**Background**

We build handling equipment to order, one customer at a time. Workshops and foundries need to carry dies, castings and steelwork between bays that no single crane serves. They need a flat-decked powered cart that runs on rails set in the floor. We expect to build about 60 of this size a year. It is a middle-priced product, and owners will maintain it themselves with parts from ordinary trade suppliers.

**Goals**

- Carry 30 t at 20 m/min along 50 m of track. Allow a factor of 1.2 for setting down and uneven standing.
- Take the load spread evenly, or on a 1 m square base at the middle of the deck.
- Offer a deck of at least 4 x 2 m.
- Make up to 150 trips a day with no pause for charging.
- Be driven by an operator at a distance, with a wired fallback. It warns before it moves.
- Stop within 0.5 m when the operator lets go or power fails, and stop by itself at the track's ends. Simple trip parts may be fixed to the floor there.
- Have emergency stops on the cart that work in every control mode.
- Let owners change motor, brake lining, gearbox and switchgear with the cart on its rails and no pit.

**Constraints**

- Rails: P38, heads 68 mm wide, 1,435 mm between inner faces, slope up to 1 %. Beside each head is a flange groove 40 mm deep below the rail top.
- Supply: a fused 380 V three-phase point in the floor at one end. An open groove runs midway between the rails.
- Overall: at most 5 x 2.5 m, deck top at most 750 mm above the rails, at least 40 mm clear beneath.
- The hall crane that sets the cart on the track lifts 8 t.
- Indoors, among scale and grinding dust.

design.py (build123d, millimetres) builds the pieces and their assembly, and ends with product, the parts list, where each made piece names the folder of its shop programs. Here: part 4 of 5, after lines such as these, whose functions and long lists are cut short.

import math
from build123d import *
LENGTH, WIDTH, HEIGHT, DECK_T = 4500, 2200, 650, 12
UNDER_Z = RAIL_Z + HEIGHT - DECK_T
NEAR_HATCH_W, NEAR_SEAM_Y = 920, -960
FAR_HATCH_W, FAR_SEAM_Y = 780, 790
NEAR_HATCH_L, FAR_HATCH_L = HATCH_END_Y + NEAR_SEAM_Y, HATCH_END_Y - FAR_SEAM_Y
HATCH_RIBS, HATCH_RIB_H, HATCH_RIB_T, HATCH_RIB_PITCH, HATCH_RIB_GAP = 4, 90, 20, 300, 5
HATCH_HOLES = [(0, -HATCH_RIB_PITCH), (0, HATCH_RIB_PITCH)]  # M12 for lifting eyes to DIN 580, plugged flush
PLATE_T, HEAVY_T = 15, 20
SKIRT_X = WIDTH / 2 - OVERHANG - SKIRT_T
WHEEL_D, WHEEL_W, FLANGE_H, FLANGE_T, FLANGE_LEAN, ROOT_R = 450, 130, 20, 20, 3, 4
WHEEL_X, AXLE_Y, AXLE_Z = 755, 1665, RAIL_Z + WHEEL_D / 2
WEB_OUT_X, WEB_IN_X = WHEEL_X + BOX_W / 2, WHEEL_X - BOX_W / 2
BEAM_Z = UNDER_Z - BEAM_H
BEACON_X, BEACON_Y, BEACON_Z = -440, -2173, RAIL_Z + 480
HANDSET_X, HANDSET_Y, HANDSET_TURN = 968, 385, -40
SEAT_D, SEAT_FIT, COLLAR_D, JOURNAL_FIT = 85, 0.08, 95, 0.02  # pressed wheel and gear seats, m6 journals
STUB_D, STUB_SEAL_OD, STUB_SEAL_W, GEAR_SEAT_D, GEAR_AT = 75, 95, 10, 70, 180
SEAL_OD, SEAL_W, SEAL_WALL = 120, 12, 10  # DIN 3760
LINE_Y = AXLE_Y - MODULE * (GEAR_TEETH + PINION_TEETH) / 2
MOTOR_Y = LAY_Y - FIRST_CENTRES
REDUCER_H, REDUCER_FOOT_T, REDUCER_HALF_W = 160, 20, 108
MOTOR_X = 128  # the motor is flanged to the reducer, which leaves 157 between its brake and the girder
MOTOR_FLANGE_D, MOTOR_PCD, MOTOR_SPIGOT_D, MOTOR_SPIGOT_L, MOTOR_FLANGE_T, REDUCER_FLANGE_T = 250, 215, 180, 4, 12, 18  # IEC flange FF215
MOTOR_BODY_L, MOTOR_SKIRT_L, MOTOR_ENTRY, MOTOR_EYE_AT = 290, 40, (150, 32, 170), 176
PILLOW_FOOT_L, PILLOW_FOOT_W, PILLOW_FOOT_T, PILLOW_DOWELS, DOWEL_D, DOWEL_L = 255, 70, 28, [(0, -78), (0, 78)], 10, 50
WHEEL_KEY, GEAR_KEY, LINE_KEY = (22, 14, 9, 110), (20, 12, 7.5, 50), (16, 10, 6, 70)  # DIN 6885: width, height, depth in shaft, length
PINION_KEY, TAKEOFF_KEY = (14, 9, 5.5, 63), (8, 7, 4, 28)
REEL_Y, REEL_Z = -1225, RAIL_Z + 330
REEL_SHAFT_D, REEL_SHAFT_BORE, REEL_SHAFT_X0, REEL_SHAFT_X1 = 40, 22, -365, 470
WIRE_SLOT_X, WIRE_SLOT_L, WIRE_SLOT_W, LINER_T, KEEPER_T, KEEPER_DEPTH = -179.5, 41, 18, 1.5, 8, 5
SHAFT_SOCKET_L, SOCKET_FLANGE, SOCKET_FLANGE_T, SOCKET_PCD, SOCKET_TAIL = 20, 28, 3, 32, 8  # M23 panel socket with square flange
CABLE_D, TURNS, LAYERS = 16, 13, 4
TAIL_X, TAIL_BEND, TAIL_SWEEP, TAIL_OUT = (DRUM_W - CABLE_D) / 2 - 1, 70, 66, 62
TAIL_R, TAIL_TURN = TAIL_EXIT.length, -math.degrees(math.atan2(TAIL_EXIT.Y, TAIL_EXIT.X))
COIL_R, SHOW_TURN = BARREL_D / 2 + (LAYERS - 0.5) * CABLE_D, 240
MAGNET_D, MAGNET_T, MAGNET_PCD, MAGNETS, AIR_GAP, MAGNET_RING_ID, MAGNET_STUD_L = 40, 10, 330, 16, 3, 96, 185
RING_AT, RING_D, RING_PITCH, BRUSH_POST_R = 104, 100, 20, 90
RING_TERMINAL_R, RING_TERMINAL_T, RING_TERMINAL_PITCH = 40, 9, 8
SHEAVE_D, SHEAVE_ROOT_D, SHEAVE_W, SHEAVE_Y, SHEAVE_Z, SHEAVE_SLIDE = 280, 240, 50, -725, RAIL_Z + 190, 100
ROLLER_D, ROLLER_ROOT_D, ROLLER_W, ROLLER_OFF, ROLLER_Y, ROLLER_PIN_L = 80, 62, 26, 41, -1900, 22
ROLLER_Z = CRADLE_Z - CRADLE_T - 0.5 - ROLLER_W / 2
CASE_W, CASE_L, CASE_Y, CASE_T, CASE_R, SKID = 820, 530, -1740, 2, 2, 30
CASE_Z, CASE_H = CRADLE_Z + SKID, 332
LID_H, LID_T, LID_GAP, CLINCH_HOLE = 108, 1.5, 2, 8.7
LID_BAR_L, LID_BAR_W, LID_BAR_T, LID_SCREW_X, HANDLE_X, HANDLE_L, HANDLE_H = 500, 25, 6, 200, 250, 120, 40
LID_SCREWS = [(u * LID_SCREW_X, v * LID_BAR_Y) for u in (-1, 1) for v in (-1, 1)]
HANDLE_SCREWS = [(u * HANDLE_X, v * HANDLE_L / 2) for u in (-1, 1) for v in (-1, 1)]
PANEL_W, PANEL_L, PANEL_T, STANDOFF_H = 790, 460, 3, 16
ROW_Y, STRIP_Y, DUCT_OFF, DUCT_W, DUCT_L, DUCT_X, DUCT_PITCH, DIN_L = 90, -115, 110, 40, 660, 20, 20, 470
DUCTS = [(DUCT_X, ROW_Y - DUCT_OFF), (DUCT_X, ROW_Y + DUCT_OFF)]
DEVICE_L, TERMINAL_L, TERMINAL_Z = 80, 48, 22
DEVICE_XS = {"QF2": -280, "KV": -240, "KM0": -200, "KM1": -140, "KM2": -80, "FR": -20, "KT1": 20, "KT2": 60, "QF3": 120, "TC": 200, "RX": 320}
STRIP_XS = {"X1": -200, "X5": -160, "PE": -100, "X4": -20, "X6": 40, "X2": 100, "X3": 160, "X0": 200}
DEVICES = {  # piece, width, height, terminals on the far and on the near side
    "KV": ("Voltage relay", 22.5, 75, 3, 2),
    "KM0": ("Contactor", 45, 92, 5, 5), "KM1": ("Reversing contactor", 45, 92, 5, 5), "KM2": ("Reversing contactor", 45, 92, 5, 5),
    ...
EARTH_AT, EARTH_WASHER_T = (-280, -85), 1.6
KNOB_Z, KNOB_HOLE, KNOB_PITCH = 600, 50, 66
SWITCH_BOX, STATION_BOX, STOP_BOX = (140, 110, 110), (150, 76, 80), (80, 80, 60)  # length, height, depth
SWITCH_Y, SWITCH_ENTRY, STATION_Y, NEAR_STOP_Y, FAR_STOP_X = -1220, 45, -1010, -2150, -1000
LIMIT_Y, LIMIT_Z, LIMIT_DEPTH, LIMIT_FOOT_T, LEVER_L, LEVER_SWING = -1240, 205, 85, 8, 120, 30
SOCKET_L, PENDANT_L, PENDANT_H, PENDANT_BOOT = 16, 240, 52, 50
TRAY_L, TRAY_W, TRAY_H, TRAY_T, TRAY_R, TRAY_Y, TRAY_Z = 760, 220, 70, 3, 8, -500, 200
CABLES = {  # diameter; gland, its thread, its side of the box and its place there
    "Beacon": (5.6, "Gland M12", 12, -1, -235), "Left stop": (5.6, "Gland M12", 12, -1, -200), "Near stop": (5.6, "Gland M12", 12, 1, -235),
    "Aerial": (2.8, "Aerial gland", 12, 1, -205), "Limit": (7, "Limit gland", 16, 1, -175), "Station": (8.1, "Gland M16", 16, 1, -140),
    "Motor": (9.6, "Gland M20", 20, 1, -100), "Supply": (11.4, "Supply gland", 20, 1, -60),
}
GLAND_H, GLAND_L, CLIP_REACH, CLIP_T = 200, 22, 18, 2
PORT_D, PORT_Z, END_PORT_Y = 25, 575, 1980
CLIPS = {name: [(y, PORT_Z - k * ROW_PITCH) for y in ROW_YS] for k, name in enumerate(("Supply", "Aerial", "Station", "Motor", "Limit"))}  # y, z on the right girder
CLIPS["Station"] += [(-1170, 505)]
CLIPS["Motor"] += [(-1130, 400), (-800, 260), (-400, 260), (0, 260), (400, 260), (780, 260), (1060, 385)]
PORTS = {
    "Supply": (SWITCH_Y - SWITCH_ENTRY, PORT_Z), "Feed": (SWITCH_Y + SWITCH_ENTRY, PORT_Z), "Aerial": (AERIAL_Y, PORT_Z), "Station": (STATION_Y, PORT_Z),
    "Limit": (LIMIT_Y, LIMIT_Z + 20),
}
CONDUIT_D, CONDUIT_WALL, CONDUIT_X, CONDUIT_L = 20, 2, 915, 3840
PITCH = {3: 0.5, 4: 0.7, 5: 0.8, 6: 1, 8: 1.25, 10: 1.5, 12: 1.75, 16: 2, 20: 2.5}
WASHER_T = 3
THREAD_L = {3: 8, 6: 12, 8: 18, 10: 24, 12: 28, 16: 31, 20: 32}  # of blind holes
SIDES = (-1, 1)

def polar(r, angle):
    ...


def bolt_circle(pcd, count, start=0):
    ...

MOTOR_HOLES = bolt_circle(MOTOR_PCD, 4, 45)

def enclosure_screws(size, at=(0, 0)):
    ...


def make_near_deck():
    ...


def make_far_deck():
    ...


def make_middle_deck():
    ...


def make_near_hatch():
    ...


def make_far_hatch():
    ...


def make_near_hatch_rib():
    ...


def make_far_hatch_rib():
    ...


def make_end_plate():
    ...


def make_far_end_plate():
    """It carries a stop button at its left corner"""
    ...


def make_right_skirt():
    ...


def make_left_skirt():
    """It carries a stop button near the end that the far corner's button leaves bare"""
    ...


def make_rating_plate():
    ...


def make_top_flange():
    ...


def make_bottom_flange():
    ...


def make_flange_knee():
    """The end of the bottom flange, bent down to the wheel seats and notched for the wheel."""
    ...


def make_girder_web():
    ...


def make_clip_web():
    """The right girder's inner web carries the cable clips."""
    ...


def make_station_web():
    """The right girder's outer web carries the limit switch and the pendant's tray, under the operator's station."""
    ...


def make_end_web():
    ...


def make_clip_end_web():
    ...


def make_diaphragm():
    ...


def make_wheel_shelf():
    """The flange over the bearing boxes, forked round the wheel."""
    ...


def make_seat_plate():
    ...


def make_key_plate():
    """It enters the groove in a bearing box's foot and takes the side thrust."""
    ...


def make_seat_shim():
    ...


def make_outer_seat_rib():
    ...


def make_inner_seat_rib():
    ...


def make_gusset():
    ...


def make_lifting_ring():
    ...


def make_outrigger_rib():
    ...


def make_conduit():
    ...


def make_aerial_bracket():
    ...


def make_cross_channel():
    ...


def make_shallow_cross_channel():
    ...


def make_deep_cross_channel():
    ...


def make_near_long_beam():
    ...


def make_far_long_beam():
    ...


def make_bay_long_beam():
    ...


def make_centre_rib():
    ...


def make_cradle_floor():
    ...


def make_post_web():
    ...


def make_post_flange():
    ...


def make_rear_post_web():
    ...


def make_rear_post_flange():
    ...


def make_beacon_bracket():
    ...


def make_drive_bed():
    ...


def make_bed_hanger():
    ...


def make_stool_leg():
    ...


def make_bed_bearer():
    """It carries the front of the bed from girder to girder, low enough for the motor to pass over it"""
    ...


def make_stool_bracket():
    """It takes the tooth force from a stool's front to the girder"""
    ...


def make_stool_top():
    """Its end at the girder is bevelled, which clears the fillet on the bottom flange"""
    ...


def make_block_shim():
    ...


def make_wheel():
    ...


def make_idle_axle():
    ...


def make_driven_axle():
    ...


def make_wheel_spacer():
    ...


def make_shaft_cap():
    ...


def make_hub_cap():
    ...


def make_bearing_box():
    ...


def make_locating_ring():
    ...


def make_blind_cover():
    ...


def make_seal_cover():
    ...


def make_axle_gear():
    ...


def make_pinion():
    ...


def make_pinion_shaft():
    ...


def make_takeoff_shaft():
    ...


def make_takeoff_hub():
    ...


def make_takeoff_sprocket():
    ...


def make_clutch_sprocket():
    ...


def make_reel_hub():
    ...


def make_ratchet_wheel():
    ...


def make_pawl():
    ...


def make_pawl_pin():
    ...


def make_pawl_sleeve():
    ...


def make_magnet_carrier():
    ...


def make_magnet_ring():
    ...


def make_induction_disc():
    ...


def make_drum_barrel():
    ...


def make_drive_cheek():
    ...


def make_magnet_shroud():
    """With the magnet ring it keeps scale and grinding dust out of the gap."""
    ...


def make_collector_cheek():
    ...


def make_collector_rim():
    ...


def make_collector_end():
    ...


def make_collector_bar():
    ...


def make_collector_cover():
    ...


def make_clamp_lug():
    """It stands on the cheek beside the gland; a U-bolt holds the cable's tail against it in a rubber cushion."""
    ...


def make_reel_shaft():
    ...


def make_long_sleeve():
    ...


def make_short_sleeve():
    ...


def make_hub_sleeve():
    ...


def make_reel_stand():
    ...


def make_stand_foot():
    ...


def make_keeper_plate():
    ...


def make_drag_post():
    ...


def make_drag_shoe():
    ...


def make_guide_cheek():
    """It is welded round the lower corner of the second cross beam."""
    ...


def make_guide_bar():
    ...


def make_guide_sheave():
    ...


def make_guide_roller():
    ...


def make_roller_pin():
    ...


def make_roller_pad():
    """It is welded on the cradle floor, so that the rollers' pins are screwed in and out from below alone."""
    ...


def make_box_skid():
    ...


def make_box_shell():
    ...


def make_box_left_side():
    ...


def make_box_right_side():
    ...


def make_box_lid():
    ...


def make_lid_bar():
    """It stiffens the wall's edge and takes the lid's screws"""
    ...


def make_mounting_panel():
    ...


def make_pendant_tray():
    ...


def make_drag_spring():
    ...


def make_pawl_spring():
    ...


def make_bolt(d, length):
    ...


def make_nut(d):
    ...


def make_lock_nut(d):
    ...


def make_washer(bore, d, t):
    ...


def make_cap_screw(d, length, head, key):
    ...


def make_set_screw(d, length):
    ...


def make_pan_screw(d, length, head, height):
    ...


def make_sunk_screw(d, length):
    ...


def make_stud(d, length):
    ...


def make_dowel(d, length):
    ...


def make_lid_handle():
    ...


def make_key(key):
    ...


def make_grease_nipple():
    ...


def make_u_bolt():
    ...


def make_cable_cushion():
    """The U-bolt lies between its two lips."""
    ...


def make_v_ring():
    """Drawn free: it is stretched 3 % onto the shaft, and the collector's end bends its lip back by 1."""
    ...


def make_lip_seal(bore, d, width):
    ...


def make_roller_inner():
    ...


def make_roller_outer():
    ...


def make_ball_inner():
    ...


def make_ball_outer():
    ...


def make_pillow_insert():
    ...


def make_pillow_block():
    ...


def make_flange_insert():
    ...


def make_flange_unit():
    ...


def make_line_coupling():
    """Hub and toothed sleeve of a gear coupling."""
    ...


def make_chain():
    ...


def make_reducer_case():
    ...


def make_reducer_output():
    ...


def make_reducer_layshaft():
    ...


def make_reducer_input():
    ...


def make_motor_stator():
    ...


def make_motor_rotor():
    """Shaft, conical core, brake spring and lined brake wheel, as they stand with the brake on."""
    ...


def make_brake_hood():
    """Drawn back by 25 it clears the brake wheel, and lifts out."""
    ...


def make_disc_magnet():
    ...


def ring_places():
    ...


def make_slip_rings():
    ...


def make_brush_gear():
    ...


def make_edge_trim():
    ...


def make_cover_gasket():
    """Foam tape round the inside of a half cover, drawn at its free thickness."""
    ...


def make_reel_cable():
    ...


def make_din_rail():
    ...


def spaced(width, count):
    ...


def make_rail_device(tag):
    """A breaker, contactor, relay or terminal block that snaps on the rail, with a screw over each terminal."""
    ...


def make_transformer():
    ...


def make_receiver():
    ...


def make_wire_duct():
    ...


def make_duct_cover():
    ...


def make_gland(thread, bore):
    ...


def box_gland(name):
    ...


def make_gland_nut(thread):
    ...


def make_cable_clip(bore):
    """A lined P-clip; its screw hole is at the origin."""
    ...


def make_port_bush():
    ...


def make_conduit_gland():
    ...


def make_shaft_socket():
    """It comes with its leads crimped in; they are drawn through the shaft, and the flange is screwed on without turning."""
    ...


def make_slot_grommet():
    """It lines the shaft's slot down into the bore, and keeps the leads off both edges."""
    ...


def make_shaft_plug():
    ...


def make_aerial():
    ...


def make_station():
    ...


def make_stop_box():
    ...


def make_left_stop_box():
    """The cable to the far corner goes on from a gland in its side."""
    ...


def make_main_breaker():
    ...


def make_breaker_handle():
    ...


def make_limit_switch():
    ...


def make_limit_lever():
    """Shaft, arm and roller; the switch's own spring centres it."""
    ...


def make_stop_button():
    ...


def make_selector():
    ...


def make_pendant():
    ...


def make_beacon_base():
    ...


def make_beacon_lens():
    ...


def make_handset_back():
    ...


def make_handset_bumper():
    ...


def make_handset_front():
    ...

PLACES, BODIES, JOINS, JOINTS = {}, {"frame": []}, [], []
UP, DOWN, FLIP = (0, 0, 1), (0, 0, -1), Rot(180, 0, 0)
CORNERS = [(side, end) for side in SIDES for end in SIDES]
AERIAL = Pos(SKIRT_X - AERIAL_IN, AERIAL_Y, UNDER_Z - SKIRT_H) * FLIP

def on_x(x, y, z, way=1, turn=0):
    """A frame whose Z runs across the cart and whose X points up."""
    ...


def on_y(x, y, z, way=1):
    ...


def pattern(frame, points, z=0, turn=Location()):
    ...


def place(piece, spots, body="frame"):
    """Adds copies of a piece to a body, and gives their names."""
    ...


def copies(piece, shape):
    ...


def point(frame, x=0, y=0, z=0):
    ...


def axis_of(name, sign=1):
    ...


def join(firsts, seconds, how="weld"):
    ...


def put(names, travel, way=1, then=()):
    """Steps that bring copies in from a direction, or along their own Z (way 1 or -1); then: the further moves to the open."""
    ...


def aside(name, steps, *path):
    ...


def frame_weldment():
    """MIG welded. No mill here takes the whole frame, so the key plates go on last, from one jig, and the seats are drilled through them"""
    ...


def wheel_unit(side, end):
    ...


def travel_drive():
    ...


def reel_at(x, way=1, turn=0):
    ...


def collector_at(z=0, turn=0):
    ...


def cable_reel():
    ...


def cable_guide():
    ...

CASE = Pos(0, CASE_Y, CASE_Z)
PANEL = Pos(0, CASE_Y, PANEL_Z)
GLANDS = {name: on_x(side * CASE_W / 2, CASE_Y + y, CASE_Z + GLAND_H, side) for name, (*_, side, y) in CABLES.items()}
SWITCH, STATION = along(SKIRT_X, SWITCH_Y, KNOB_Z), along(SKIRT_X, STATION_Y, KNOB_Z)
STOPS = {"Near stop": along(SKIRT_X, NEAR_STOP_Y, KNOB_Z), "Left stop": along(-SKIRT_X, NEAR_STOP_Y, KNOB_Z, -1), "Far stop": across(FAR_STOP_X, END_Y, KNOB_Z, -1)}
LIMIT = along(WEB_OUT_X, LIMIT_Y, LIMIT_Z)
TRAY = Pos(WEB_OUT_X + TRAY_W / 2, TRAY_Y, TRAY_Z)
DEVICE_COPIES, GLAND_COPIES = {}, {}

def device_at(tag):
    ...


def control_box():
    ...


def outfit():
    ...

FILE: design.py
def closing():
    steps = []
    for k, at in enumerate(pattern(PANEL, DUCTS, DUCT_W), 1):
        steps += put(join(place("Duct cover", at), [f"Wire duct-{k}"], "clamp"), 500)
    lid = CASE * Pos(0, 0, CASE_H + LID_T)
    unit = [{"put": place("Box lid", lid * FLIP)}, *put(place("Lid handle", pattern(lid, [(side * HANDLE_X, 0) for side in SIDES])), 30)]
    steps += aside("lid", unit + put(place("Bolt M6x12", pattern(lid, HANDLE_SCREWS, -LID_T, FLIP)), 130), (0, 0, 320))
    steps += put(place("Bolt M6x12", pattern(lid, LID_SCREWS)), 220)
    for end, y in (("Near", NEAR_SEAM_Y - NEAR_HATCH_L / 2), ("Far", FAR_SEAM_Y + FAR_HATCH_L / 2)):
        plate = join(place(f"{end} hatch", Pos(0, y, UNDER_Z)), [f"{end} long beam-{k}" for k in (1, 2)], "rests")
        ribs = place(f"{end} hatch rib", [on_x(0, y + v, UNDER_Z - HATCH_RIB_H / 2) for v in spaced(HATCH_RIBS * HATCH_RIB_PITCH, HATCH_RIBS)])
        plugs = place("Hatch plug", pattern(Pos(0, y, UNDER_Z), HATCH_HOLES, DECK_T))
        steps += aside(f"{end.lower()} hatch", [{"put": plate}, *put(join(ribs, plate), 30, DOWN), *put(plugs, 30)], (0, 0, 150))
    handset = Pos(HANDSET_X, HANDSET_Y, UNDER_Z + DECK_T) * Rot(0, 0, HANDSET_TURN)
    return steps + put(join(place("Handset back", handset), ["Middle deck-2"], "rests") + place("Handset bumper", handset) + place("Handset front", handset), 50)


# Wiring
#   380 V, 3 phases + PE, 9 A: floor feed point, reel cable, brushes, slip rings, shaft socket, feed cable, main breaker QF1
#       (13 A, 30 mA earth-leakage trip; switched, reset and padlocked from outside), supply cable, terminals X0, main contactor
#       KM0, reversing contactors KM1 and KM2, overload relay FR, terminals X3, motor cable. The motor's field draws its rotor
#       in, which lifts the brake. FR resets itself when cool, but KM0 then waits for a new START.
#   PE goes from X0 to the stud for box and frame, and to the earth bar, with one wire in each clamp. One side of the 36 V is earthed.
#   36 V AC, 2 A: breaker QF2, transformer TC, breaker QF3, and then the stop chain: near corner (X4), left side and far corner (X5), station (X2)
#       and pendant. All controls lie behind it, so each stop works in both modes, and a pulled pendant plug stops the cart too.
#   On PENDANT the selector feeds the pendant's buttons and HOLD, and passes its START on. On RADIO it feeds receiver RX, whose
#       stop relay feeds HOLD while the handset is heard, and whose other relays give START, FWD and REV.
#   START reaches ON only through the closed instant contacts of both timers, so it does nothing while a direction is held or stuck.
#   ON pulls in KM0 through voltage relay KV and FR's contact, and KM0 latches it from HOLD in both modes.
#   FWD and REV each pass a contact of the limit switch (X6), which the site's ramp opens at that end of the track, and feed only
#       their timer, KT1 or KT2. Its instant contact joins ON to WARN, which runs the beacon (X1) for as long as the button is held.
#       After 2 s of warning its delayed contact joins ON to KM1 or KM2, through the other one's closed contact; the delay also
#       lets the cart stop before it reverses. The motor then starts direct on line

PHASES = ["brown", "black", "grey"]
ALONG_X, ALONG_Y = [1, 0, 0], [0, 1, 0]
FREE_LENGTHS = {  # from hold to hold
    "Feed cable": [615], "Supply cable": [355, 440, 235, 510], "Motor cable": [360, 450, 235, 310, 380, 410, 410, 410, 390, 325, 420],
    "Station cable": [415, 495, 235, 260, 560], "Limit cable": [475, 525, 235, 525], "Near stop cable": [500, 805], "Left stop cable": [360, 810], "Far stop cable": [245, 3850, 255],
    "Beacon cable": [330, 510], "Pendant lead": [3200], "Aerial lead": [390, 570, 235, 775],
}


def terminals(tag, way):
    """The row of terminals on a device's far (1) or near (-1) side."""
    _, width, _, upper, lower = DEVICES[tag]
    half = (TERMINAL_L if tag in STRIP_XS else DEVICE_L) / 2
    return {"on": DEVICE_COPIES[tag], "by": "ferrule", "at": point(device_at(tag), 0, way * half, TERMINAL_Z), "out": [0, way, 0], "row": ALONG_X, "pitch": width / (upper if way > 0 else lower)}


def gland_hold(name):
    return {"by": GLAND_COPIES[name], "at": point(GLANDS[name], z=7), "along": axis_of(GLAND_COPIES[name])}


def lead(name, frame, x=0, y=0, z=0, way=-1):
    """Where a cable enters a unit; it goes on to screw terminals inside"""
    return {"on": name, "by": "lead", "at": point(frame, x, y, z), "out": [round(way * v, 4) for v in frame.z_axis.direction]}


def earth_ring(name, out):
    piece, number = name.rsplit("-", 1)
    return {"on": name, "by": "ring M6", "at": point(PLACES[piece][int(number) - 1]), "out": out, "row": axis_of(name)}


def bond(name, after, start, end, length):
    return {"name": name, "after": after, "ends": {"a": start, "b": end}, "runs": [["a", length, "b"]], "wires": [["PE", "a.1", "b.1", "4 mm2 flex green-yellow", 0]]}


def panel_wires():
    chains = []
    for k, colour in enumerate(PHASES, 1):
        power, light, phase = f"2.5 mm2 flex {colour}", f"1.5 mm2 flex {colour}", "UVW"[k - 1]
        chains += [
            (f"L{k}A", f"X0t.{2 * k - 1} KM0t.{k}", power, 9),
            (f"L{k}A", f"X0t.{2 * k} KVt.{k}", light, 0.4),
            (f"L{k}B", f"KM0b.{k} KM1b.{k} KM2b.{k}", power, 9),
            (f"{phase}1", f"KM2t.{4 - k} KM1t.{k} FRt.{k}", power, 9),
            (phase, f"FRb.{k} X3t.{k}", power, 9),
        ]
        if k < 3:
            chains += [(f"L{k}A", f"KVt.{k} QF2t.{k}", light, 0.3), (f"T{k}", f"QF2b.{k} TCt.{k}", light, 0.3)]
    earths = {"X0t.7 box.1": 4, "X0t.8 PEt.1": 4, "PEt.2 X3t.4": 2.5, "PEt.3 earth.1": 2.5, "PEt.4 X2t.7": 1.5, "PEt.5 X6t.5": 1.5}
    chains += [("PE", pins, f"{size} mm2 flex green-yellow", 0) for pins, size in earths.items()] + [("0V>PE", "TCb.3 PEt.6", "1.5 mm2 flex green-yellow", 0)]
    chains.append(("0V", "TCb.2 RXb.2 KT2b.2 KT1b.2 FRb.4 KM2b.5 KM1b.5 X1t.2", "0.75 mm2 flex 600 V white", 2))
    control = {
        "36VT": "TCb.1 QF3t.1", "36V": "QF3b.1 X4t.1", "STOP1": "X4t.2 X5t.1", "STOP2": "X5t.2 X2t.1", "RADIO": "X2t.2 RXb.1",
        "HOLD": "X2t.3 RXb.3 KM0t.4", "START": "RXb.4 X2t.4 KT1b.4", "REST": "KT1t.3 KT2b.4", "ON": "KM0b.4 KM0t.5 KT2t.2 KT1t.2 KT2t.3",
        "WARN": "KT2b.3 KT1b.3 X1t.1", "COIL0": "KM0b.5 KVb.1", "PHASES": "KVb.2 FRt.4",
        "FWD": "X2t.5 RXb.5 X6t.1", "FWD0": "X6t.2 KT1b.1", "FWD1": "KT1t.1 KM2b.4", "FWD2": "KM2t.4 KM1t.5",
        "REV": "X2t.6 RXb.6 X6t.3", "REV0": "X6t.4 KT2b.1", "REV1": "KT2t.1 KM1b.4", "REV2": "KM1t.4 KM2t.5",
    }
    chains += [(net, pins, "0.75 mm2 flex 600 V red", 2 if net.startswith(("36V", "STOP", "RADIO")) else 0.6) for net, pins in control.items()]
    return [[net, a, b, size, amps] for net, pins, size, amps in chains for a, b in zip(pins.split(), pins.split()[1:])]


def panel_harness():
    ends = {"earth": earth_ring("Earth bolt-3", ALONG_Y), "box": earth_ring("Earth stud-1", [-1, 0, 0])}
    rows = {1: [], -1: [(EARTH_AT[0], "earth")]}
    for tag, (_, _, _, upper, lower) in DEVICES.items():
        for way, name, count in ((1, tag + "t", upper), (-1, tag + "b", lower * (tag in DEVICE_XS))):
            if count:
                ends[name] = terminals(tag, way)
                rows[way if tag in DEVICE_XS else -1].append(((DEVICE_XS | STRIP_XS)[tag], name))
    mouth = DUCT_X - DUCT_L / 2
    link = mouth - 50
    holds, runs = {"fork": {"at": point(PANEL, link, ROW_Y, TERMINAL_Z + 8), "along": ALONG_Y}}, []
    for way, row in rows.items():
        y, duct, xs = ROW_Y + way * DUCT_OFF, f"Wire duct-{(way + 3) // 2}", sorted({x for x, _ in row})
        taps = {x: f"{'far' if way > 0 else 'near'}{k}" for k, x in enumerate(xs[:-1], 1)}
        holds |= {name: {"at": point(PANEL, x, y, TERMINAL_Z), "along": ALONG_X} for x, name in taps.items()}
        runs.append({"via": ["fork", 0, point(PANEL, link, y, TERMINAL_Z + 4), point(PANEL, mouth, y, TERMINAL_Z), taps[xs[0]]], "dressed": True, "cover": "spiral"})
        runs.append({"via": [taps[xs[0]], *[step for a, b in zip(xs, xs[1:-1]) for step in (b - a, taps[b])]], "in": duct})
        runs += [{"via": [taps[x], 0, name] if x in taps else [taps[xs[-2]], 0, point(PANEL, x, y, TERMINAL_Z), name], "dressed": True} for x, name in row]
    runs.append({"via": ["fork", 0, point(PANEL, link, 150, 50), point(PANEL, link, 245, 51), "box"], "dressed": True})
    return {"name": "Panel", "after": "Earth bolt-3", "ends": ends, "holds": holds, "runs": runs, "wires": panel_wires()}


def cable(name, start, end, way, kind, d, cores=()):
    """One cable along a way of holds and of points that it is led through."""
    lengths = iter(FREE_LENGTHS[name])
    holds, run = {}, ["start", next(lengths)]
    for step in way:
        if isinstance(step, dict):
            holds[f"hold{len(holds) + 1}"] = step
            run += [f"hold{len(holds)}", next(lengths)]
        else:
            run.append(list(step))
    wiring = {"cores": [[net, str(k), str(k), colour, amps] for k, (net, colour, amps) in enumerate(cores, 1)]} if cores else {}
    return {
        "name": name, "after": "Pendant-1", "ends": {"start": start, "end": end}, "holds": holds, "runs": [[*run, "end"]],
        "cables": [{"kind": kind, "d": d, "from": "start", "to": "end", **wiring}],
    }


def through_girder(y, z, side=1):
    return [(side * x, y, z) for x in (WEB_IN_X - 15, WHEEL_X, WEB_OUT_X + 15)]


def out_of_box(name):
    """Through its gland, up the side of the box and under the long beam."""
    _, _, _, side, y = CABLES[name]
    return [gland_hold(name), (side * (CASE_W / 2 + 68), CASE_Y + y, BEAM_Z - 85), (side * (CASE_W / 2 + 125), CASE_Y + y, BEAM_Z - 22)]


def along_girder(name):
    """In its row of clips, and on to its port if it has one."""
    d, *_, y = CABLES[name]
    way = [*out_of_box(name), (WEB_IN_X - 45, CASE_Y + y + 30, (BEAM_Z + CLIPS[name][0][1]) / 2 - 10)]
    way += [{"by": f"{name} cable clip-{k}", "at": [WEB_IN_X - CLIP_T - d / 2, y, z], "along": ALONG_Y} for k, (y, z) in enumerate(CLIPS[name], 1)]
    if name in PORTS:
        y, z = PORTS[name]
        way += [(WEB_IN_X - 25 - 4 * d, y - 10 - 4 * d, (2 * z + CLIPS[name][-1][1]) / 3), *through_girder(y, z)]
    return way


def field_cable(name, strip, end, way, kind, cores):
    return cable(f"{name} cable", terminals(strip, -1), end, way, kind, CABLES[name][0], cores)


def reel_harnesses(supply):
    rings, socket = collector_at(RING_AT), reel_at(REEL_SHAFT_X1)
    brushes = {str(k): point(rings, 12, 74, z) for k, z in enumerate(ring_places()[::-1], 1)}
    contacts = {str(k): point(socket, *at, -SOCKET_TAIL) for k, at in enumerate(bolt_circle(8, 4), 1)}

    def cores(start, end):
        return [[net, f"{start}.{k}", f"{end}.{k}", f"4 mm2 flex {colour}", amps] for k, (net, colour, amps) in enumerate(supply, 1)]

    return [
        {
            "name": "Reel tail", "after": "V-ring-1",
            "ends": {"tail": lead("Reel cable-1", collector_at(TAIL_OUT), TAIL_R, way=1) | {"row": ALONG_Y, "pitch": 4.2},
                     "brushes": {"on": "Brush gear-1", "by": "ferrule", "at": point(rings, 12, 74, 2 * RING_PITCH + 3), "out": UP, "pins": brushes}},
            "runs": [{"via": ["tail", 160, "brushes"], "cover": "sleeve"}], "wires": cores("tail", "brushes"),
        },
        bond("Drum earth", "V-ring-1", {"on": "Brush gear-1", "by": "ferrule", "at": point(rings, -12, 74, ring_places()[0]), "out": DOWN}, earth_ring("Earth bolt-1", ALONG_Y), 165),
        {
            "name": "Ring leads", "after": "Shaft socket-1",
            "ends": {"rings": {"on": "Slip rings-1", "by": "ferrule", "at": point(rings, RING_TERMINAL_R, 0, -RING_TERMINAL_T), "out": ALONG_X, "row": ALONG_Y, "pitch": RING_TERMINAL_PITCH},
                     "socket": lead("Shaft socket-1", socket, z=-SOCKET_TAIL) | {"pins": contacts}},
            "runs": [{"via": ["rings", 690, [WIRE_SLOT_X, REEL_Y, REEL_Z + 20], [WIRE_SLOT_X + 30, REEL_Y, REEL_Z], [0, REEL_Y, REEL_Z], "socket"], "cover": "sleeve"}],
            "wires": cores("rings", "socket"),
        },
    ]


def harnesses():
    earth = ("PE", "green-yellow", 0)
    supply, switched, motor = ([(net, colour, 9) for net, colour in zip(nets.split(), PHASES)] + [earth] for nets in ("L1 L2 L3", "L1A L2A L3A", "U V W"))
    buttons = [("FWD", "black", 0.6), ("REV", "blue", 0.6), earth]
    feed_y, switch_back, stop_back = PORTS["Feed"][0], -SWITCH_BOX[2] - GLAND_L, -STOP_BOX[2] - GLAND_L
    plug = {"on": "Shaft socket-1", "by": "M23 4", "at": point(reel_at(REEL_SHAFT_X1 + SHAFT_SOCKET_L)), "out": ALONG_X, "fitted_in_place": True}
    conduit = [{"by": f"Conduit gland-{k}", "at": [-CONDUIT_X, end * (CONDUIT_L / 2 - 3), PORT_Z], "along": ALONG_Y} for k, end in enumerate(SIDES, 1)]
    hank = [(60, -480, 170), (-30, -380, 105), (-60, -200, 70), (-60, 240, 55), (0, 320, 55), (60, 240, 55), (60, -250, 55), (0, -330, 55), (-60, -250, 42), (-60, 240, 35), (0, 320, 35), (60, 240, 35), (65, -230, 35), (35, -290, 32)]
    return [
        *reel_harnesses(supply),
        panel_harness(),
        bond("Frame earth", "Earth nut-1", earth_ring("Earth nut-1", DOWN), earth_ring("Earth bolt-2", [0, -1, 0]) | {"after": "Earth bolt-2"}, 120),
        cable("Feed cable", plug, lead("Main breaker-1", SWITCH, SWITCH_ENTRY, z=switch_back),
              [(WEB_IN_X - 58, REEL_Y + 15, REEL_Z + 55), (WEB_IN_X - 70, feed_y, PORT_Z - 60), *through_girder(*PORTS["Feed"])], "4x4 cable", CABLES["Supply"][0], supply),
        field_cable("Supply", "X0", lead("Main breaker-1", SWITCH, -SWITCH_ENTRY, z=switch_back), along_girder("Supply"), "4x4 cable", switched),
        field_cable("Motor", "X3", lead("Motor stator-1", on_x(MOTOR_X, MOTOR_Y, AXLE_Z), *MOTOR_ENTRY, 1), along_girder("Motor"), "4x2.5 cable", motor),
        field_cable("Station", "X2", lead("Operator station-1", STATION, z=-STATION_BOX[2] - GLAND_L), along_girder("Station"), "7x0.75 cable",
                    [("STOP2", "red", 2), ("RADIO", "brown", 2), ("HOLD", "grey", 0.6), ("START", "white", 0.6), *buttons]),
        field_cable("Limit", "X6", lead("Limit switch-1", LIMIT, 0, PORTS["Limit"][1] - LIMIT_Z), along_girder("Limit")[:-1], "5x0.75 cable",
                    [("FWD", "black", 0.6), ("FWD0", "grey", 0.6), ("REV", "blue", 0.6), ("REV0", "brown", 0.6), earth]),
        field_cable("Near stop", "X4", lead("Stop box-1", STOPS["Near stop"], z=stop_back),
                    [*out_of_box("Near stop"), (WEB_IN_X - 65, -END_PORT_Y, PORT_Z - 50), *through_girder(-END_PORT_Y, PORT_Z)], "2x0.75 cable", [("36V", "brown", 2), ("STOP1", "blue", 2)]),
        field_cable("Left stop", "X5", lead("Left stop box-1", STOPS["Left stop"], z=stop_back),
                    [*out_of_box("Left stop"), (65 - WEB_IN_X, 10 - END_PORT_Y, PORT_Z - 50), *through_girder(-END_PORT_Y, PORT_Z, -1)], "2x0.75 cable", [("STOP1", "brown", 2), ("STOP2", "blue", 2)]),
        cable("Far stop cable", lead("Left stop box-1", on_y(STOP_BOX[2] / 2 - SKIRT_X, NEAR_STOP_Y + STOP_BOX[0] / 2, KNOB_Z), z=GLAND_L, way=1) | {"by": "ferrule", "row": ALONG_X, "pitch": 5},  # drawn through the conduit first, then clamped inside
              lead("Stop box-2", STOPS["Far stop"], z=stop_back), conduit, "2x0.75 cable", CABLES["Left stop"][0], [("STOP1A", "brown", 2), ("STOP2", "blue", 2)]),
        field_cable("Beacon", "X1", lead("Beacon base-1", Pos(BEACON_X, BEACON_Y, BEACON_Z), way=1),
                    [gland_hold("Beacon"), (BEACON_X - 42, BEACON_Y + 168, 400), (BEACON_X - 90, BEACON_Y + 40, BEAM_Z - 25), (BEACON_X - 90, BEACON_Y, BEACON_Z + 20), (BEACON_X - 45, BEACON_Y, BEACON_Z + 70)],
                    "2x0.75 cable", [("WARN", "brown", 0.3), ("0V", "blue", 0.3)]),
        cable("Pendant lead", {"on": "Operator station-1", "by": "M23 7", "at": point(STATION, 0, -STATION_BOX[1] / 2 - SOCKET_L, -STATION_BOX[2] / 2), "out": DOWN},
              {"on": "Pendant-1", "by": "lead", "at": point(TRAY, 0, -PENDANT_L / 2 - PENDANT_BOOT, TRAY_T + PENDANT_H / 2), "out": [0, -1, 0]}, [point(TRAY, *at) for at in hank],
              "7x0.75 cable", CABLES["Station"][0], [("STOP3", "red", 2), ("STOP4", "brown", 2), ("PENDANT", "grey", 1.2), ("START", "white", 0.6), *buttons]),
        cable("Aerial lead", {"on": "Radio receiver-1", "by": "SMA", "at": point(device_at("RX"), z=DEVICES["RX"][2]), "out": UP, "fitted_in_place": True},
              lead("Aerial-1", AERIAL, z=-12), along_girder("Aerial"), "RG174 coax", CABLES["Aerial"][0]),
    ]


# Materials and bought units

S235, S355, C45 = "mild steel S235", "structural steel S355", "steel C45"
YELLOW, BLACK, BLUE, GREEN = "#ecd21c paint", "#1e2022 paint", "#2f6283 paint", "#3c6650 paint"
BRIGHT, OILED, ZINC = "steel", "blackened steel", "zinc steel"
MOTOR = "conical-rotor brake motor 380 V 4 kW 1380 rpm, flange FF215, splined shaft"
REDUCER = "two-stage helical gearbox, crane travel reducer size 250 with motor flange, hardened teeth, ratio 31.5"
ROLLER_BEARING = "spherical roller bearing 22216 W33, 80x140x33"
COLLECTOR = "slip ring collector, 4 ways, 500 V 30 A, bore 40"
OPERATOR_STATION = "push-button station with emergency stop, three-pole pendant/radio selector and M23 socket"
STOP_STATION = "emergency stop button in an insulated box, twist release"
LEFT_STOP_STATION = "emergency stop button in an insulated box with two cable entries and a through terminal, twist release"
MAIN_BREAKER = "enclosed circuit breaker 3-pole D13, 400 V, with 30 mA residual-current trip and padlockable rotary handle"
LIMIT_SWITCH = "crane travel limit switch with roller lever, self-centring, one closed contact for each way"
PLUMMER_BLOCK = "pillow block in ductile iron with spherical roller bearing 22211, C0 127 kN"
BEACON = "sound and light beacon LTE-1101J, 36 V 10 W"
HANDSET = "radio handset, 6 buttons"
STANDARDS = {"Bolt": "ISO4017", "Nut": "ISO4032", "Lock nut": "ISO10511", "Sunk screw": "ISO10642", "Washer": "ISO7089", "Cap screw": "ISO4762", "Set screw": "ISO4026", "Screw": "ISO7045", "Stud": "ROD", "Dowel": "ISO2338", "Standoff": "STANDOFF"}


def made(folder, material, finish, **more):
    return {"folder": folder, "material": material, "finish": finish, **more}


def bought(name, finish, grams, **more):
    return {"bought": name, "finish": finish, "grams": grams, **more}


def thread(d, start, end, at=(0, 0), male=True, pitch=None):
    return {"male": male, "d": d, "pitch": pitch or PITCH[d], "from": [*at, start], "to": [*at, end]}


def set_thread(inside, outside, z):
    return {"male": False, "d": 8, "pitch": PITCH[8], "from": [outside, 0, z], "to": [inside, 0, z]}


def face_threads(size):
    return [thread(6, 0, -THREAD_L[6], at, False) for at in enclosure_screws(size)]


def motor_threads():
    spots = [(MOTOR_Y - LINE_Y + y, z) for y, z in MOTOR_HOLES]
    return [{"male": False, "d": 12, "pitch": PITCH[12], "from": [MOTOR_X, *at], "to": [MOTOR_X - REDUCER_FLANGE_T, *at]} for at in spots]


def standard_parts():
    parts = {}
    for piece in PLACES:
        kind, _, size = piece.rpartition(" ")
        if kind in STANDARDS:
            parts[piece] = {"bought": f"{STANDARDS[kind]} {size}", "finish": OILED if size.startswith(("M20", "M8x20")) else ZINC}
        elif kind == "Key" and size[0].isdigit():
            parts[piece] = {"bought": f"parallel key {size}, DIN 6885 A", "finish": BRIGHT, "material": C45}
    for size, piece, d, *_ in [*CABLES.values(), (CABLE_D, "Gland M25", 25)]:
        parts[piece] = bought(f"nylon cable gland for {size} mm, thread {d} x 1.5", "black plastic", d / 2, threads=[thread(d, 0, -8, pitch=1.5)])
    for _, _, d, *_ in CABLES.values():
        parts[f"Gland nut M{d}"] = bought(f"nylon lock nut, thread {d} x 1.5", "black plastic", 3, threads=[thread(d, 0, 5, male=False, pitch=1.5)])
    for name in CLIPS:
        parts[f"{name} cable clip"] = bought(f"rubber-lined P-clip {round(CABLES[name][0])}", ZINC, 9)
    return parts


def show_move(wheel, magnets):
    """Rolling toward the feed point winds the cable in; rolling back, the magnets follow the drum and the pawl clicks."""
    reel, sheave, roller = (round(wheel * WHEEL_D / d) for d in (2 * COIL_R, SHEAVE_ROOT_D + CABLE_D, ROLLER_ROOT_D + CABLE_D))
    return {"right driven wheel": wheel, "reel": reel, "magnets": round(magnets), "guide sheave.turn": sheave, "left guide roller": roller, "right guide roller": -roller}


def paid_out_cable():
    """From the top of the drum round the sheave, back under the cradle, and between the rollers into the floor groove."""
    r, span = (SHEAVE_ROOT_D + CABLE_D) / 2 + 1, Vector(SHEAVE_Y - REEL_Y, SHEAVE_Z - REEL_Z)
    lean = math.degrees(math.atan2(span.Y, span.X) + math.acos((COIL_R + 2 - r) / span.length))
    on_drum, spots = polar(COIL_R + 2, lean), [(a, polar(r, a)) for a in (lean, 30, 0, -45, -90)]
    way = [(lean, (REEL_Y + on_drum[0], REEL_Z + on_drum[1]))] + [(a, (SHEAVE_Y + u, SHEAVE_Z + v)) for a, (u, v) in spots]
    way += [(-90, (ROLLER_Y, ROLLER_Z)), (-90, (-LENGTH / 2 - 600, CABLE_D / 2))]
    return [["frame", [0, *at], [0, *polar(1, a - 90)]] for a, at in way]


if __name__ == "__main__":
    order = frame_weldment()
    for corner in CORNERS:
        order += wheel_unit(*corner)
    order += travel_drive() + cable_reel() + cable_guide() + control_box() + outfit() + closing()

    assembly = Compound(children=[
        *copies("Top flange", make_top_flange()),  # Top flange
        *copies("Bottom flange", make_bottom_flange()),  # Bottom flange
        *copies("Flange knee", make_flange_knee()),  # Flange knee
        *copies("Girder web", make_girder_web()),  # Girder web
        *copies("Clip web", make_clip_web()),  # Clip web
        *copies("Station web", make_station_web()),  # Station web
        *copies("End web", make_end_web()),  # End web
        *copies("Clip end web", make_clip_end_web()),  # Clip end web
        *copies("Wheel shelf", make_wheel_shelf()),  # Wheel shelf
        *copies("Seat plate", make_seat_plate()),  # Seat plate
        *copies("Diaphragm", make_diaphragm()),  # Diaphragm
        *copies("Key plate", make_key_plate()),  # Key plate
        *copies("Seat shim", make_seat_shim()),  # Seat shim
        *copies("Outer seat rib", make_outer_seat_rib()),  # Outer seat rib
        *copies("Inner seat rib", make_inner_seat_rib()),  # Inner seat rib
        *copies("Gusset", make_gusset()),  # Gusset
        *copies("Lifting ring", make_lifting_ring()),  # Lifting ring
        *copies("Outrigger rib", make_outrigger_rib()),  # Outrigger rib
        *copies("Conduit", make_conduit()),  # Conduit
        *copies("Cross channel", make_cross_channel()),  # Cross channel
        *copies("Shallow cross channel", make_shallow_cross_channel()),  # Shallow cross channel
        *copies("Deep cross channel", make_deep_cross_channel()),  # Deep cross channel
        *copies("Near long beam", make_near_long_beam()),  # Near long beam
        *copies("Far long beam", make_far_long_beam()),  # Far long beam
        *copies("Bay long beam", make_bay_long_beam()),  # Bay long beam
        *copies("Centre rib", make_centre_rib()),  # Centre rib
        *copies("End plate", make_end_plate()),  # End plate
        *copies("Far end plate", make_far_end_plate()),  # Far end plate
        *copies("Left skirt", make_left_skirt()),  # Left skirt
        *copies("Right skirt", make_right_skirt()),  # Right skirt
        *copies("Near deck", make_near_deck()),  # Near deck
        *copies("Middle deck", make_middle_deck()),  # Middle deck
        *copies("Far deck", make_far_deck()),  # Far deck
        *copies("Near hatch", make_near_hatch()),  # Near hatch
        *copies("Far hatch", make_far_hatch()),  # Far hatch
        *copies("Near hatch rib", make_near_hatch_rib()),  # Near hatch rib
        *copies("Far hatch rib", make_far_hatch_rib()),  # Far hatch rib
        *copies("Cradle floor", make_cradle_floor()),  # Cradle floor

        *copies("Roller pad", make_roller_pad()),  # Roller pad
        *copies("Post web", make_post_web()),  # Post web
        *copies("Post flange", make_post_flange()),  # Post flange
        *copies("Rear post web", make_rear_post_web()),  # Rear post web
        *copies("Rear post flange", make_rear_post_flange()),  # Rear post flange
        *copies("Beacon bracket", make_beacon_bracket()),  # Beacon bracket
        *copies("Aerial bracket", make_aerial_bracket()),  # Aerial bracket
        *copies("Drive bed", make_drive_bed()),  # Drive bed
        *copies("Bed hanger", make_bed_hanger()),  # Bed hanger
        *copies("Bed bearer", make_bed_bearer()),  # Bed bearer
        *copies("Stool leg", make_stool_leg()),  # Stool leg
        *copies("Stool top", make_stool_top()),  # Stool top
        *copies("Stool bracket", make_stool_bracket()),  # Stool bracket
        *copies("Block shim", make_block_shim()),  # Block shim
        *copies("Guide cheek", make_guide_cheek()),  # Guide cheek
        *copies("Rating plate", make_rating_plate()),  # Rating plate
        *copies("Wheel", make_wheel()),  # Wheel
        *copies("Idle axle", make_idle_axle()),  # Idle axle
        *copies("Driven axle", make_driven_axle()),  # Driven axle
        *copies("Wheel spacer", make_wheel_spacer()),  # Wheel spacer
        *copies("Shaft cap", make_shaft_cap()),  # Shaft cap
        *copies("Hub cap", make_hub_cap()),  # Hub cap
        *copies("Bearing box", make_bearing_box()),  # Bearing box
        *copies("Locating ring", make_locating_ring()),  # Locating ring
        *copies("Blind cover", make_blind_cover()),  # Blind cover
        *copies("Seal cover", make_seal_cover()),  # Seal cover
        *copies("Axle gear", make_axle_gear()),  # Axle gear
        *copies("Pinion", make_pinion()),  # Pinion
        *copies("Pinion shaft", make_pinion_shaft()),  # Pinion shaft
        *copies("Take-off shaft", make_takeoff_shaft()),  # Take-off shaft
        *copies("Take-off hub", make_takeoff_hub()),  # Take-off hub
        *copies("Take-off sprocket", make_takeoff_sprocket()),  # Take-off sprocket
        *copies("Clutch sprocket", make_clutch_sprocket()),  # Clutch sprocket
        *copies("Reel hub", make_reel_hub()),  # Reel hub
        *copies("Ratchet wheel", make_ratchet_wheel()),  # Ratchet wheel
        *copies("Pawl", make_pawl()),  # Pawl
        *copies("Pawl pin", make_pawl_pin()),  # Pawl pin
        *copies("Pawl sleeve", make_pawl_sleeve()),  # Pawl sleeve
        *copies("Pawl spring", make_pawl_spring()),  # Pawl spring
        *copies("Magnet carrier", make_magnet_carrier()),  # Magnet carrier
        *copies("Magnet ring", make_magnet_ring()),  # Magnet ring
        *copies("Induction disc", make_induction_disc()),  # Induction disc
        *copies("Drum barrel", make_drum_barrel()),  # Drum barrel
        *copies("Drive cheek", make_drive_cheek()),  # Drive cheek
        *copies("Magnet shroud", make_magnet_shroud()),  # Magnet shroud
        *copies("Collector cheek", make_collector_cheek()),  # Collector cheek
        *copies("Collector rim", make_collector_rim()),  # Collector rim
        *copies("Collector bar", make_collector_bar()),  # Collector bar
        *copies("Collector end", make_collector_end()),  # Collector end
        *copies("Collector cover", make_collector_cover()),  # Collector cover
        *copies("Clamp lug", make_clamp_lug()),  # Clamp lug
        *copies("Reel shaft", make_reel_shaft()),  # Reel shaft
        *copies("Long sleeve", make_long_sleeve()),  # Long sleeve
        *copies("Short sleeve", make_short_sleeve()),  # Short sleeve
        *copies("Hub sleeve", make_hub_sleeve()),  # Hub sleeve
        *copies("Reel stand", make_reel_stand()),  # Reel stand
        *copies("Stand foot", make_stand_foot()),  # Stand foot
        *copies("Keeper plate", make_keeper_plate()),  # Keeper plate
        *copies("Drag post", make_drag_post()),  # Drag post
        *copies("Drag shoe", make_drag_shoe()),  # Drag shoe
        *copies("Drag spring", make_drag_spring()),  # Drag spring
        *copies("Guide bar", make_guide_bar()),  # Guide bar
        *copies("Guide sheave", make_guide_sheave()),  # Guide sheave
        *copies("Guide roller", make_guide_roller()),  # Guide roller
        *copies("Roller pin", make_roller_pin()),  # Roller pin
        *copies("Box skid", make_box_skid()),  # Box skid
        *copies("Box shell", make_box_shell()),  # Box shell
        *copies("Box left side", make_box_left_side()),  # Box left side
        *copies("Box right side", make_box_right_side()),  # Box right side
        *copies("Box lid", make_box_lid()),  # Box lid
        *copies("Lid bar", make_lid_bar()),  # Lid bar
        *copies("Mounting panel", make_mounting_panel()),  # Mounting panel
        *copies("Pendant tray", make_pendant_tray()),  # Pendant tray
        *copies("Roller bearing inner", make_roller_inner()),  # Roller bearing inner
        *copies("Roller bearing outer", make_roller_outer()),  # Roller bearing outer
        *copies("Axle seal", make_lip_seal(COLLAR_D, SEAL_OD, SEAL_W)),  # Axle seal
        *copies("Stub seal", make_lip_seal(STUB_D, STUB_SEAL_OD, STUB_SEAL_W)),  # Stub seal
        *copies("Grease nipple", make_grease_nipple()),  # Grease nipple
        *copies("Motor stator", make_motor_stator()),  # Motor stator
        *copies("Motor rotor", make_motor_rotor()),  # Motor rotor
        *copies("Brake hood", make_brake_hood()),  # Brake hood
        *copies("Reducer case", make_reducer_case()),  # Reducer case
        *copies("Reducer output", make_reducer_output()),  # Reducer output
        *copies("Reducer layshaft", make_reducer_layshaft()),  # Reducer layshaft
        *copies("Reducer input", make_reducer_input()),  # Reducer input
        *copies("Line coupling", make_line_coupling()),  # Line coupling
        *copies("Pillow block", make_pillow_block()),  # Pillow block
        *copies("Pillow insert", make_pillow_insert()),  # Pillow insert
        *copies("Flange unit", make_flange_unit()),  # Flange unit
        *copies("Flange insert", make_flange_insert()),  # Flange insert
        *copies("Ball bearing inner", make_ball_inner()),  # Ball bearing inner
        *copies("Ball bearing outer", make_ball_outer()),  # Ball bearing outer
        *copies("Chain", make_chain()),  # Chain
        *copies("North magnet", make_disc_magnet()),  # North magnet
        *copies("South magnet", make_disc_magnet()),  # South magnet
        *copies("Slip rings", make_slip_rings()),  # Slip rings
        *copies("Brush gear", make_brush_gear()),  # Brush gear
        *copies("Reel cable", make_reel_cable()),  # Reel cable
        *copies("U-bolt M6", make_u_bolt()),  # U-bolt M6
        *copies("Cable cushion", make_cable_cushion()),  # Cable cushion
        *copies("Edge trim", make_edge_trim()),  # Edge trim
        *copies("Cover gasket", make_cover_gasket()),  # Cover gasket
        *copies("V-ring", make_v_ring()),  # V-ring
        *copies("Main breaker", make_main_breaker()),  # Main breaker
        *copies("Breaker handle", make_breaker_handle()),  # Breaker handle
        *copies("Voltage relay", make_rail_device("KV")),  # Voltage relay
        *copies("Contactor", make_rail_device("KM0")),  # Contactor
        *copies("Reversing contactor", make_rail_device("KM1")),  # Reversing contactor
        *copies("Overload relay", make_rail_device("FR")),  # Overload relay
        *copies("Timer", make_rail_device("KT1")),  # Timer
        *copies("Primary breaker", make_rail_device("QF2")),  # Primary breaker
        *copies("Control breaker", make_rail_device("QF3")),  # Control breaker
        *copies("Beacon terminals", make_rail_device("X1")),  # Beacon terminals
        *copies("Station terminals", make_rail_device("X2")),  # Station terminals
        *copies("Motor terminals", make_rail_device("X3")),  # Motor terminals
        *copies("Supply terminals", make_rail_device("X0")),  # Supply terminals
        *copies("Stop terminals", make_rail_device("X4")),  # Stop terminals
        *copies("Limit terminals", make_rail_device("X6")),  # Limit terminals
        *copies("Earth bar", make_rail_device("PE")),  # Earth bar
        *copies("Transformer", make_transformer()),  # Transformer
        *copies("Radio receiver", make_receiver()),  # Radio receiver
        *copies("Aerial", make_aerial()),  # Aerial
        *copies("DIN rail", make_din_rail()),  # DIN rail
        *copies("Wire duct", make_wire_duct()),  # Wire duct
        *copies("Duct cover", make_duct_cover()),  # Duct cover
        *copies("Lid handle", make_lid_handle()),  # Lid handle
        *copies("Gland M25", make_gland(25, CABLE_D)),  # Gland M25
        *copies("Supply gland", box_gland("Supply")),  # Supply gland
        *copies("Limit gland", box_gland("Limit")),  # Limit gland
        *copies("Aerial gland", box_gland("Aerial")),  # Aerial gland
        *copies("Gland M20", box_gland("Motor")),  # Gland M20
        *copies("Gland nut M20", make_gland_nut(20)),  # Gland nut M20
        *copies("Gland M16", box_gland("Station")),  # Gland M16
        *copies("Gland nut M16", make_gland_nut(16)),  # Gland nut M16
        *copies("Gland M12", box_gland("Beacon")),  # Gland M12
        *copies("Gland nut M12", make_gland_nut(12)),  # Gland nut M12
        *copies("Supply cable clip", make_cable_clip(CABLES["Supply"][0])),  # Supply cable clip
        *copies("Aerial cable clip", make_cable_clip(CABLES["Aerial"][0])),  # Aerial cable clip
        *copies("Station cable clip", make_cable_clip(CABLES["Station"][0])),  # Station cable clip
        *copies("Motor cable clip", make_cable_clip(CABLES["Motor"][0])),  # Motor cable clip
        *copies("Limit cable clip", make_cable_clip(CABLES["Limit"][0])),  # Limit cable clip
        *copies("Port bush", make_port_bush()),  # Port bush
        *copies("Shaft plug", make_shaft_plug()),  # Shaft plug
        *copies("Shaft socket", make_shaft_socket()),  # Shaft socket
        *copies("Slot grommet", make_slot_grommet()),  # Slot grommet
        *copies("Conduit gland", make_conduit_gland()),  # Conduit gland
        *copies("Operator station", make_station()),  # Operator station
        *copies("Stop button", make_stop_button()),  # Stop button
        *copies("Selector", make_selector()),  # Selector
        *copies("Stop box", make_stop_box()),  # Stop box
        *copies("Corner stop button", make_stop_button()),  # Corner stop button
        *copies("Left stop box", make_left_stop_box()),  # Left stop box
        *copies("Left stop button", make_stop_button()),  # Left stop button
        *copies("Limit switch", make_limit_switch()),  # Limit switch
        *copies("Limit lever", make_limit_lever()),  # Limit lever
        *copies("Pendant", make_pendant()),  # Pendant
        *copies("Beacon base", make_beacon_base()),  # Beacon base
        *copies("Beacon lens", make_beacon_lens()),  # Beacon lens
        *copies("Handset back", make_handset_back()),  # Handset back
        *copies("Handset bumper", make_handset_bumper()),  # Handset bumper
        *copies("Handset front", make_handset_front()),  # Handset front
        *copies("Key 22x14x110", make_key(WHEEL_KEY)),  # Key 22x14x110
        *copies("Key 20x12x50", make_key(GEAR_KEY)),  # Key 20x12x50
        *copies("Key 16x10x70", make_key(LINE_KEY)),  # Key 16x10x70
        *copies("Key 14x9x63", make_key(PINION_KEY)),  # Key 14x9x63
        *copies("Key 8x7x28", make_key(TAKEOFF_KEY)),  # Key 8x7x28
        *copies("Bolt M20x110", make_bolt(20, 110)),  # Bolt M20x110
        *copies("Bolt M20x80", make_bolt(20, 80)),  # Bolt M20x80
        *copies("Bolt M20x70", make_bolt(20, 70)),  # Bolt M20x70
        *copies("Bolt M16x55", make_bolt(16, 55)),  # Bolt M16x55
        *copies("Bolt M16x35", make_bolt(16, 35)),  # Bolt M16x35
        *copies("Bolt M12x35", make_bolt(12, 35)),  # Bolt M12x35
        *copies("Bolt M12x30", make_bolt(12, 30)),  # Bolt M12x30
        *copies("Bolt M12x25", make_bolt(12, 25)),  # Bolt M12x25
        *copies("Bolt M10x45", make_bolt(10, 45)),  # Bolt M10x45
        *copies("Bolt M10x30", make_bolt(10, 30)),  # Bolt M10x30
        *copies("Bolt M8x35", make_bolt(8, 35)),  # Bolt M8x35
        *copies("Bolt M8x20", make_bolt(8, 20)),  # Bolt M8x20
        *copies("Bolt M6x25", make_bolt(6, 25)),  # Bolt M6x25
        *copies("Bolt M6x20", make_bolt(6, 20)),  # Bolt M6x20
        *copies("Bolt M6x16", make_bolt(6, 16)),  # Bolt M6x16
        *copies("Bolt M6x12", make_bolt(6, 12)),  # Bolt M6x12
        *copies("Lock nut M20", make_lock_nut(20)),  # Lock nut M20
        *copies("Nut M12", make_nut(12)),  # Nut M12
        *copies("Lock nut M10", make_lock_nut(10)),  # Lock nut M10
        *copies("Lock nut M8", make_lock_nut(8)),  # Lock nut M8
        *copies("Lock nut M6", make_lock_nut(6)),  # Lock nut M6
        *copies("Lock nut M4", make_lock_nut(4)),  # Lock nut M4
        *copies("Lock nut M5", make_lock_nut(5)),  # Lock nut M5
        *copies("Washer M20", make_washer(21, 37, WASHER_T)),  # Washer M20
        *copies("Washer M16", make_washer(17, 30, WASHER_T)),  # Washer M16
        *copies("Washer M10", make_washer(10.5, 20, 2)),  # Washer M10
        *copies("Wide washer M12", make_washer(13, 37, WASHER_T)),  # Wide washer M12
        *copies("Earth washer", make_washer(6.4, 12, 1.6)),  # Earth washer
        *copies("Earth bolt", make_bolt(6, 12)),  # Earth bolt
        *copies("Earth stud", make_bolt(6, 16)),  # Earth stud
        *copies("Earth nut", make_lock_nut(6)),  # Earth nut
        *copies("Cap screw M8x55", make_cap_screw(8, 55, 13, 6)),  # Cap screw M8x55
        *copies("Cap screw M3x8", make_cap_screw(3, 8, 5.5, 2.5)),  # Cap screw M3x8
        *copies("Set screw M8x8", make_set_screw(8, 8)),  # Set screw M8x8
        *copies("Sunk screw M6x20", make_sunk_screw(6, 20)),  # Sunk screw M6x20
        *copies("Hatch plug", make_set_screw(12, DECK_T)),  # Hatch plug
        *copies("Screw M5x8", make_pan_screw(5, 8, 9.5, 3.7)),  # Screw M5x8
        *copies("Screw M4x30", make_pan_screw(4, 30, 8, 3.1)),  # Screw M4x30
        *copies("Screw M4x8", make_pan_screw(4, 8, 8, 3.1)),  # Screw M4x8
        *copies("Stud M12x185", make_stud(12, MAGNET_STUD_L)),  # Stud M12x185
        *copies("Stud M12x110", make_stud(12, 110)),  # Stud M12x110
        *copies("Dowel 10x50", make_dowel(DOWEL_D, DOWEL_L)),  # Dowel 10x50
        *copies("Dowel 10x35", make_dowel(DOWEL_D, REDUCER_FOOT_T + PLATE_T)),  # Dowel 10x35
        *copies("Standoff M6x16", make_washer(6, CLINCH_HOLE, STANDOFF_H)),  # Standoff M6x16
    ])

    product = {
        "name": "Rail transfer cart, 30 t",
        "yearly": 60,
        "pieces": {
            "Top flange": made("top_flange", S355, YELLOW),
            "Bottom flange": made("bottom_flange", S355, YELLOW),
            "Flange knee": made("flange_knee", S235, YELLOW),
            "Girder web": made("girder_web", S355, YELLOW),
            "Clip web": made("clip_web", S355, YELLOW),
            "Station web": made("station_web", S355, YELLOW),
            "End web": made("end_web", S355, YELLOW),
            "Clip end web": made("clip_end_web", S355, YELLOW),
            "Wheel shelf": made("wheel_shelf", S355, YELLOW),
            "Seat plate": made("seat_plate", S355, YELLOW),
            "Diaphragm": made("diaphragm", S235, YELLOW),
            "Key plate": made("key_plate", S235, YELLOW),
            "Seat shim": made("seat_shim", S235, BRIGHT),
            "Outer seat rib": made("outer_seat_rib", S235, YELLOW),
            "Inner seat rib": made("inner_seat_rib", S235, YELLOW),
            "Gusset": made("gusset", S235, YELLOW),
            "Lifting ring": made("lifting_ring", S235, YELLOW),
            "Outrigger rib": made("outrigger_rib", S235, YELLOW),
            "Conduit": made("conduit", S235, YELLOW),
            "Cross channel": made("cross_channel", S235, YELLOW),
            "Shallow cross channel": made("shallow_cross_channel", S235, YELLOW),
            "Deep cross channel": made("deep_cross_channel", S235, YELLOW),
            "Near long beam": made("near_long_beam", S235, YELLOW),
            "Far long beam": made("far_long_beam", S235, YELLOW),
            "Bay long beam": made("bay_long_beam", S235, YELLOW),
            "Centre rib": made("centre_rib", S235, YELLOW),
            "End plate": made("end_plate", S235, YELLOW),
            "Far end plate": made("far_end_plate", S235, YELLOW),
            "Left skirt": made("left_skirt", S235, YELLOW),
            "Right skirt": made("right_skirt", S235, YELLOW),
            "Near deck": made("near_deck", S235, YELLOW),
            "Middle deck": made("middle_deck", S235, YELLOW),
            "Far deck": made("far_deck", S235, YELLOW),
            "Near hatch": made("near_hatch", S235, YELLOW),
            "Far hatch": made("far_hatch", S235, YELLOW),
            "Near hatch rib": made("near_hatch_rib", S235, YELLOW),
            "Far hatch rib": made("far_hatch_rib", S235, YELLOW),
            "Cradle floor": made("cradle_floor", S235, YELLOW),
            "Roller pad": made("roller_pad", S235, YELLOW),
            "Post web": made("post_web", S235, YELLOW),
            "Post flange": made("post_flange", S235, YELLOW),
            "Rear post web": made("rear_post_web", S235, YELLOW),
            "Rear post flange": made("rear_post_flange", S235, YELLOW),
            "Beacon bracket": made("beacon_bracket", S235, YELLOW),
            "Aerial bracket": made("aerial_bracket", S235, YELLOW),
            "Drive bed": made("drive_bed", S235, YELLOW),
            "Bed hanger": made("bed_hanger", S235, YELLOW),
            "Bed bearer": made("bed_bearer", S235, YELLOW),
            "Stool leg": made("stool_leg", S235, YELLOW),
            "Stool top": made("stool_top", S235, YELLOW),
            "Stool bracket": made("stool_bracket", S235, YELLOW),
            "Block shim": made("block_shim", S235, BRIGHT),
            "Guide cheek": made("guide_cheek", S235, YELLOW),
            "Rating plate": made("rating_plate", "stainless steel 304", "stainless steel"),
            "Wheel": made("wheel", "alloy steel 42CrMo4", "#5f5c50 steel"),  # the tread is bare, the web is painted
            "Idle axle": made("idle_axle", C45, BRIGHT),
            "Driven axle": made("driven_axle", C45, BRIGHT),
            "Wheel spacer": made("wheel_spacer", C45, BRIGHT),
            "Shaft cap": made("shaft_cap", C45, ZINC),
            "Hub cap": made("hub_cap", C45, ZINC),
            "Bearing box": made("bearing_box", "ductile iron", BLACK),
            "Locating ring": made("locating_ring", S235, BRIGHT),
            "Blind cover": made("blind_cover", S235, BLACK),
            "Seal cover": made("seal_cover", S235, BLACK),
            "Axle gear": made("axle_gear", C45, OILED),
            "Pinion": made("pinion", "alloy steel 42CrMo4", OILED),
            "Pinion shaft": made("pinion_shaft", C45, BRIGHT),
            "Take-off shaft": made("takeoff_shaft", C45, BRIGHT),
            "Take-off hub": made("takeoff_hub", C45, OILED),
            "Reel hub": made("reel_hub", C45, OILED),
            "Ratchet wheel": made("ratchet_wheel", "wear steel 450 HB", OILED),
            "Pawl": made("pawl", C45, OILED),
            "Pawl pin": made("pawl_pin", C45, OILED, threads=[thread(10, -3, -26)]),
            "Pawl sleeve": made("pawl_sleeve", S235, ZINC),
            "Pawl spring": made("pawl_spring", "spring steel", BRIGHT),
            "Magnet carrier": made("magnet_carrier", S235, BLACK),
            "Magnet ring": made("magnet_ring", S235, BLACK),
            "Drum barrel": made("drum_barrel", S235, BLACK),
            "Drive cheek": made("drive_cheek", S235, BLACK),
            "Magnet shroud": made("magnet_shroud", S235, BLACK),
            "Collector cheek": made("collector_cheek", S235, BLACK),
            "Collector rim": made("collector_rim", S235, BLACK),
            "Collector bar": made("collector_bar", S235, BLACK),
            "Collector end": made("collector_end", S235, BLACK),
            "Collector cover": made("collector_cover", "galvanised steel DX51D", ZINC),
            "Clamp lug": made("clamp_lug", S235, BLACK),
            "Reel shaft": made("reel_shaft", C45, BRIGHT),
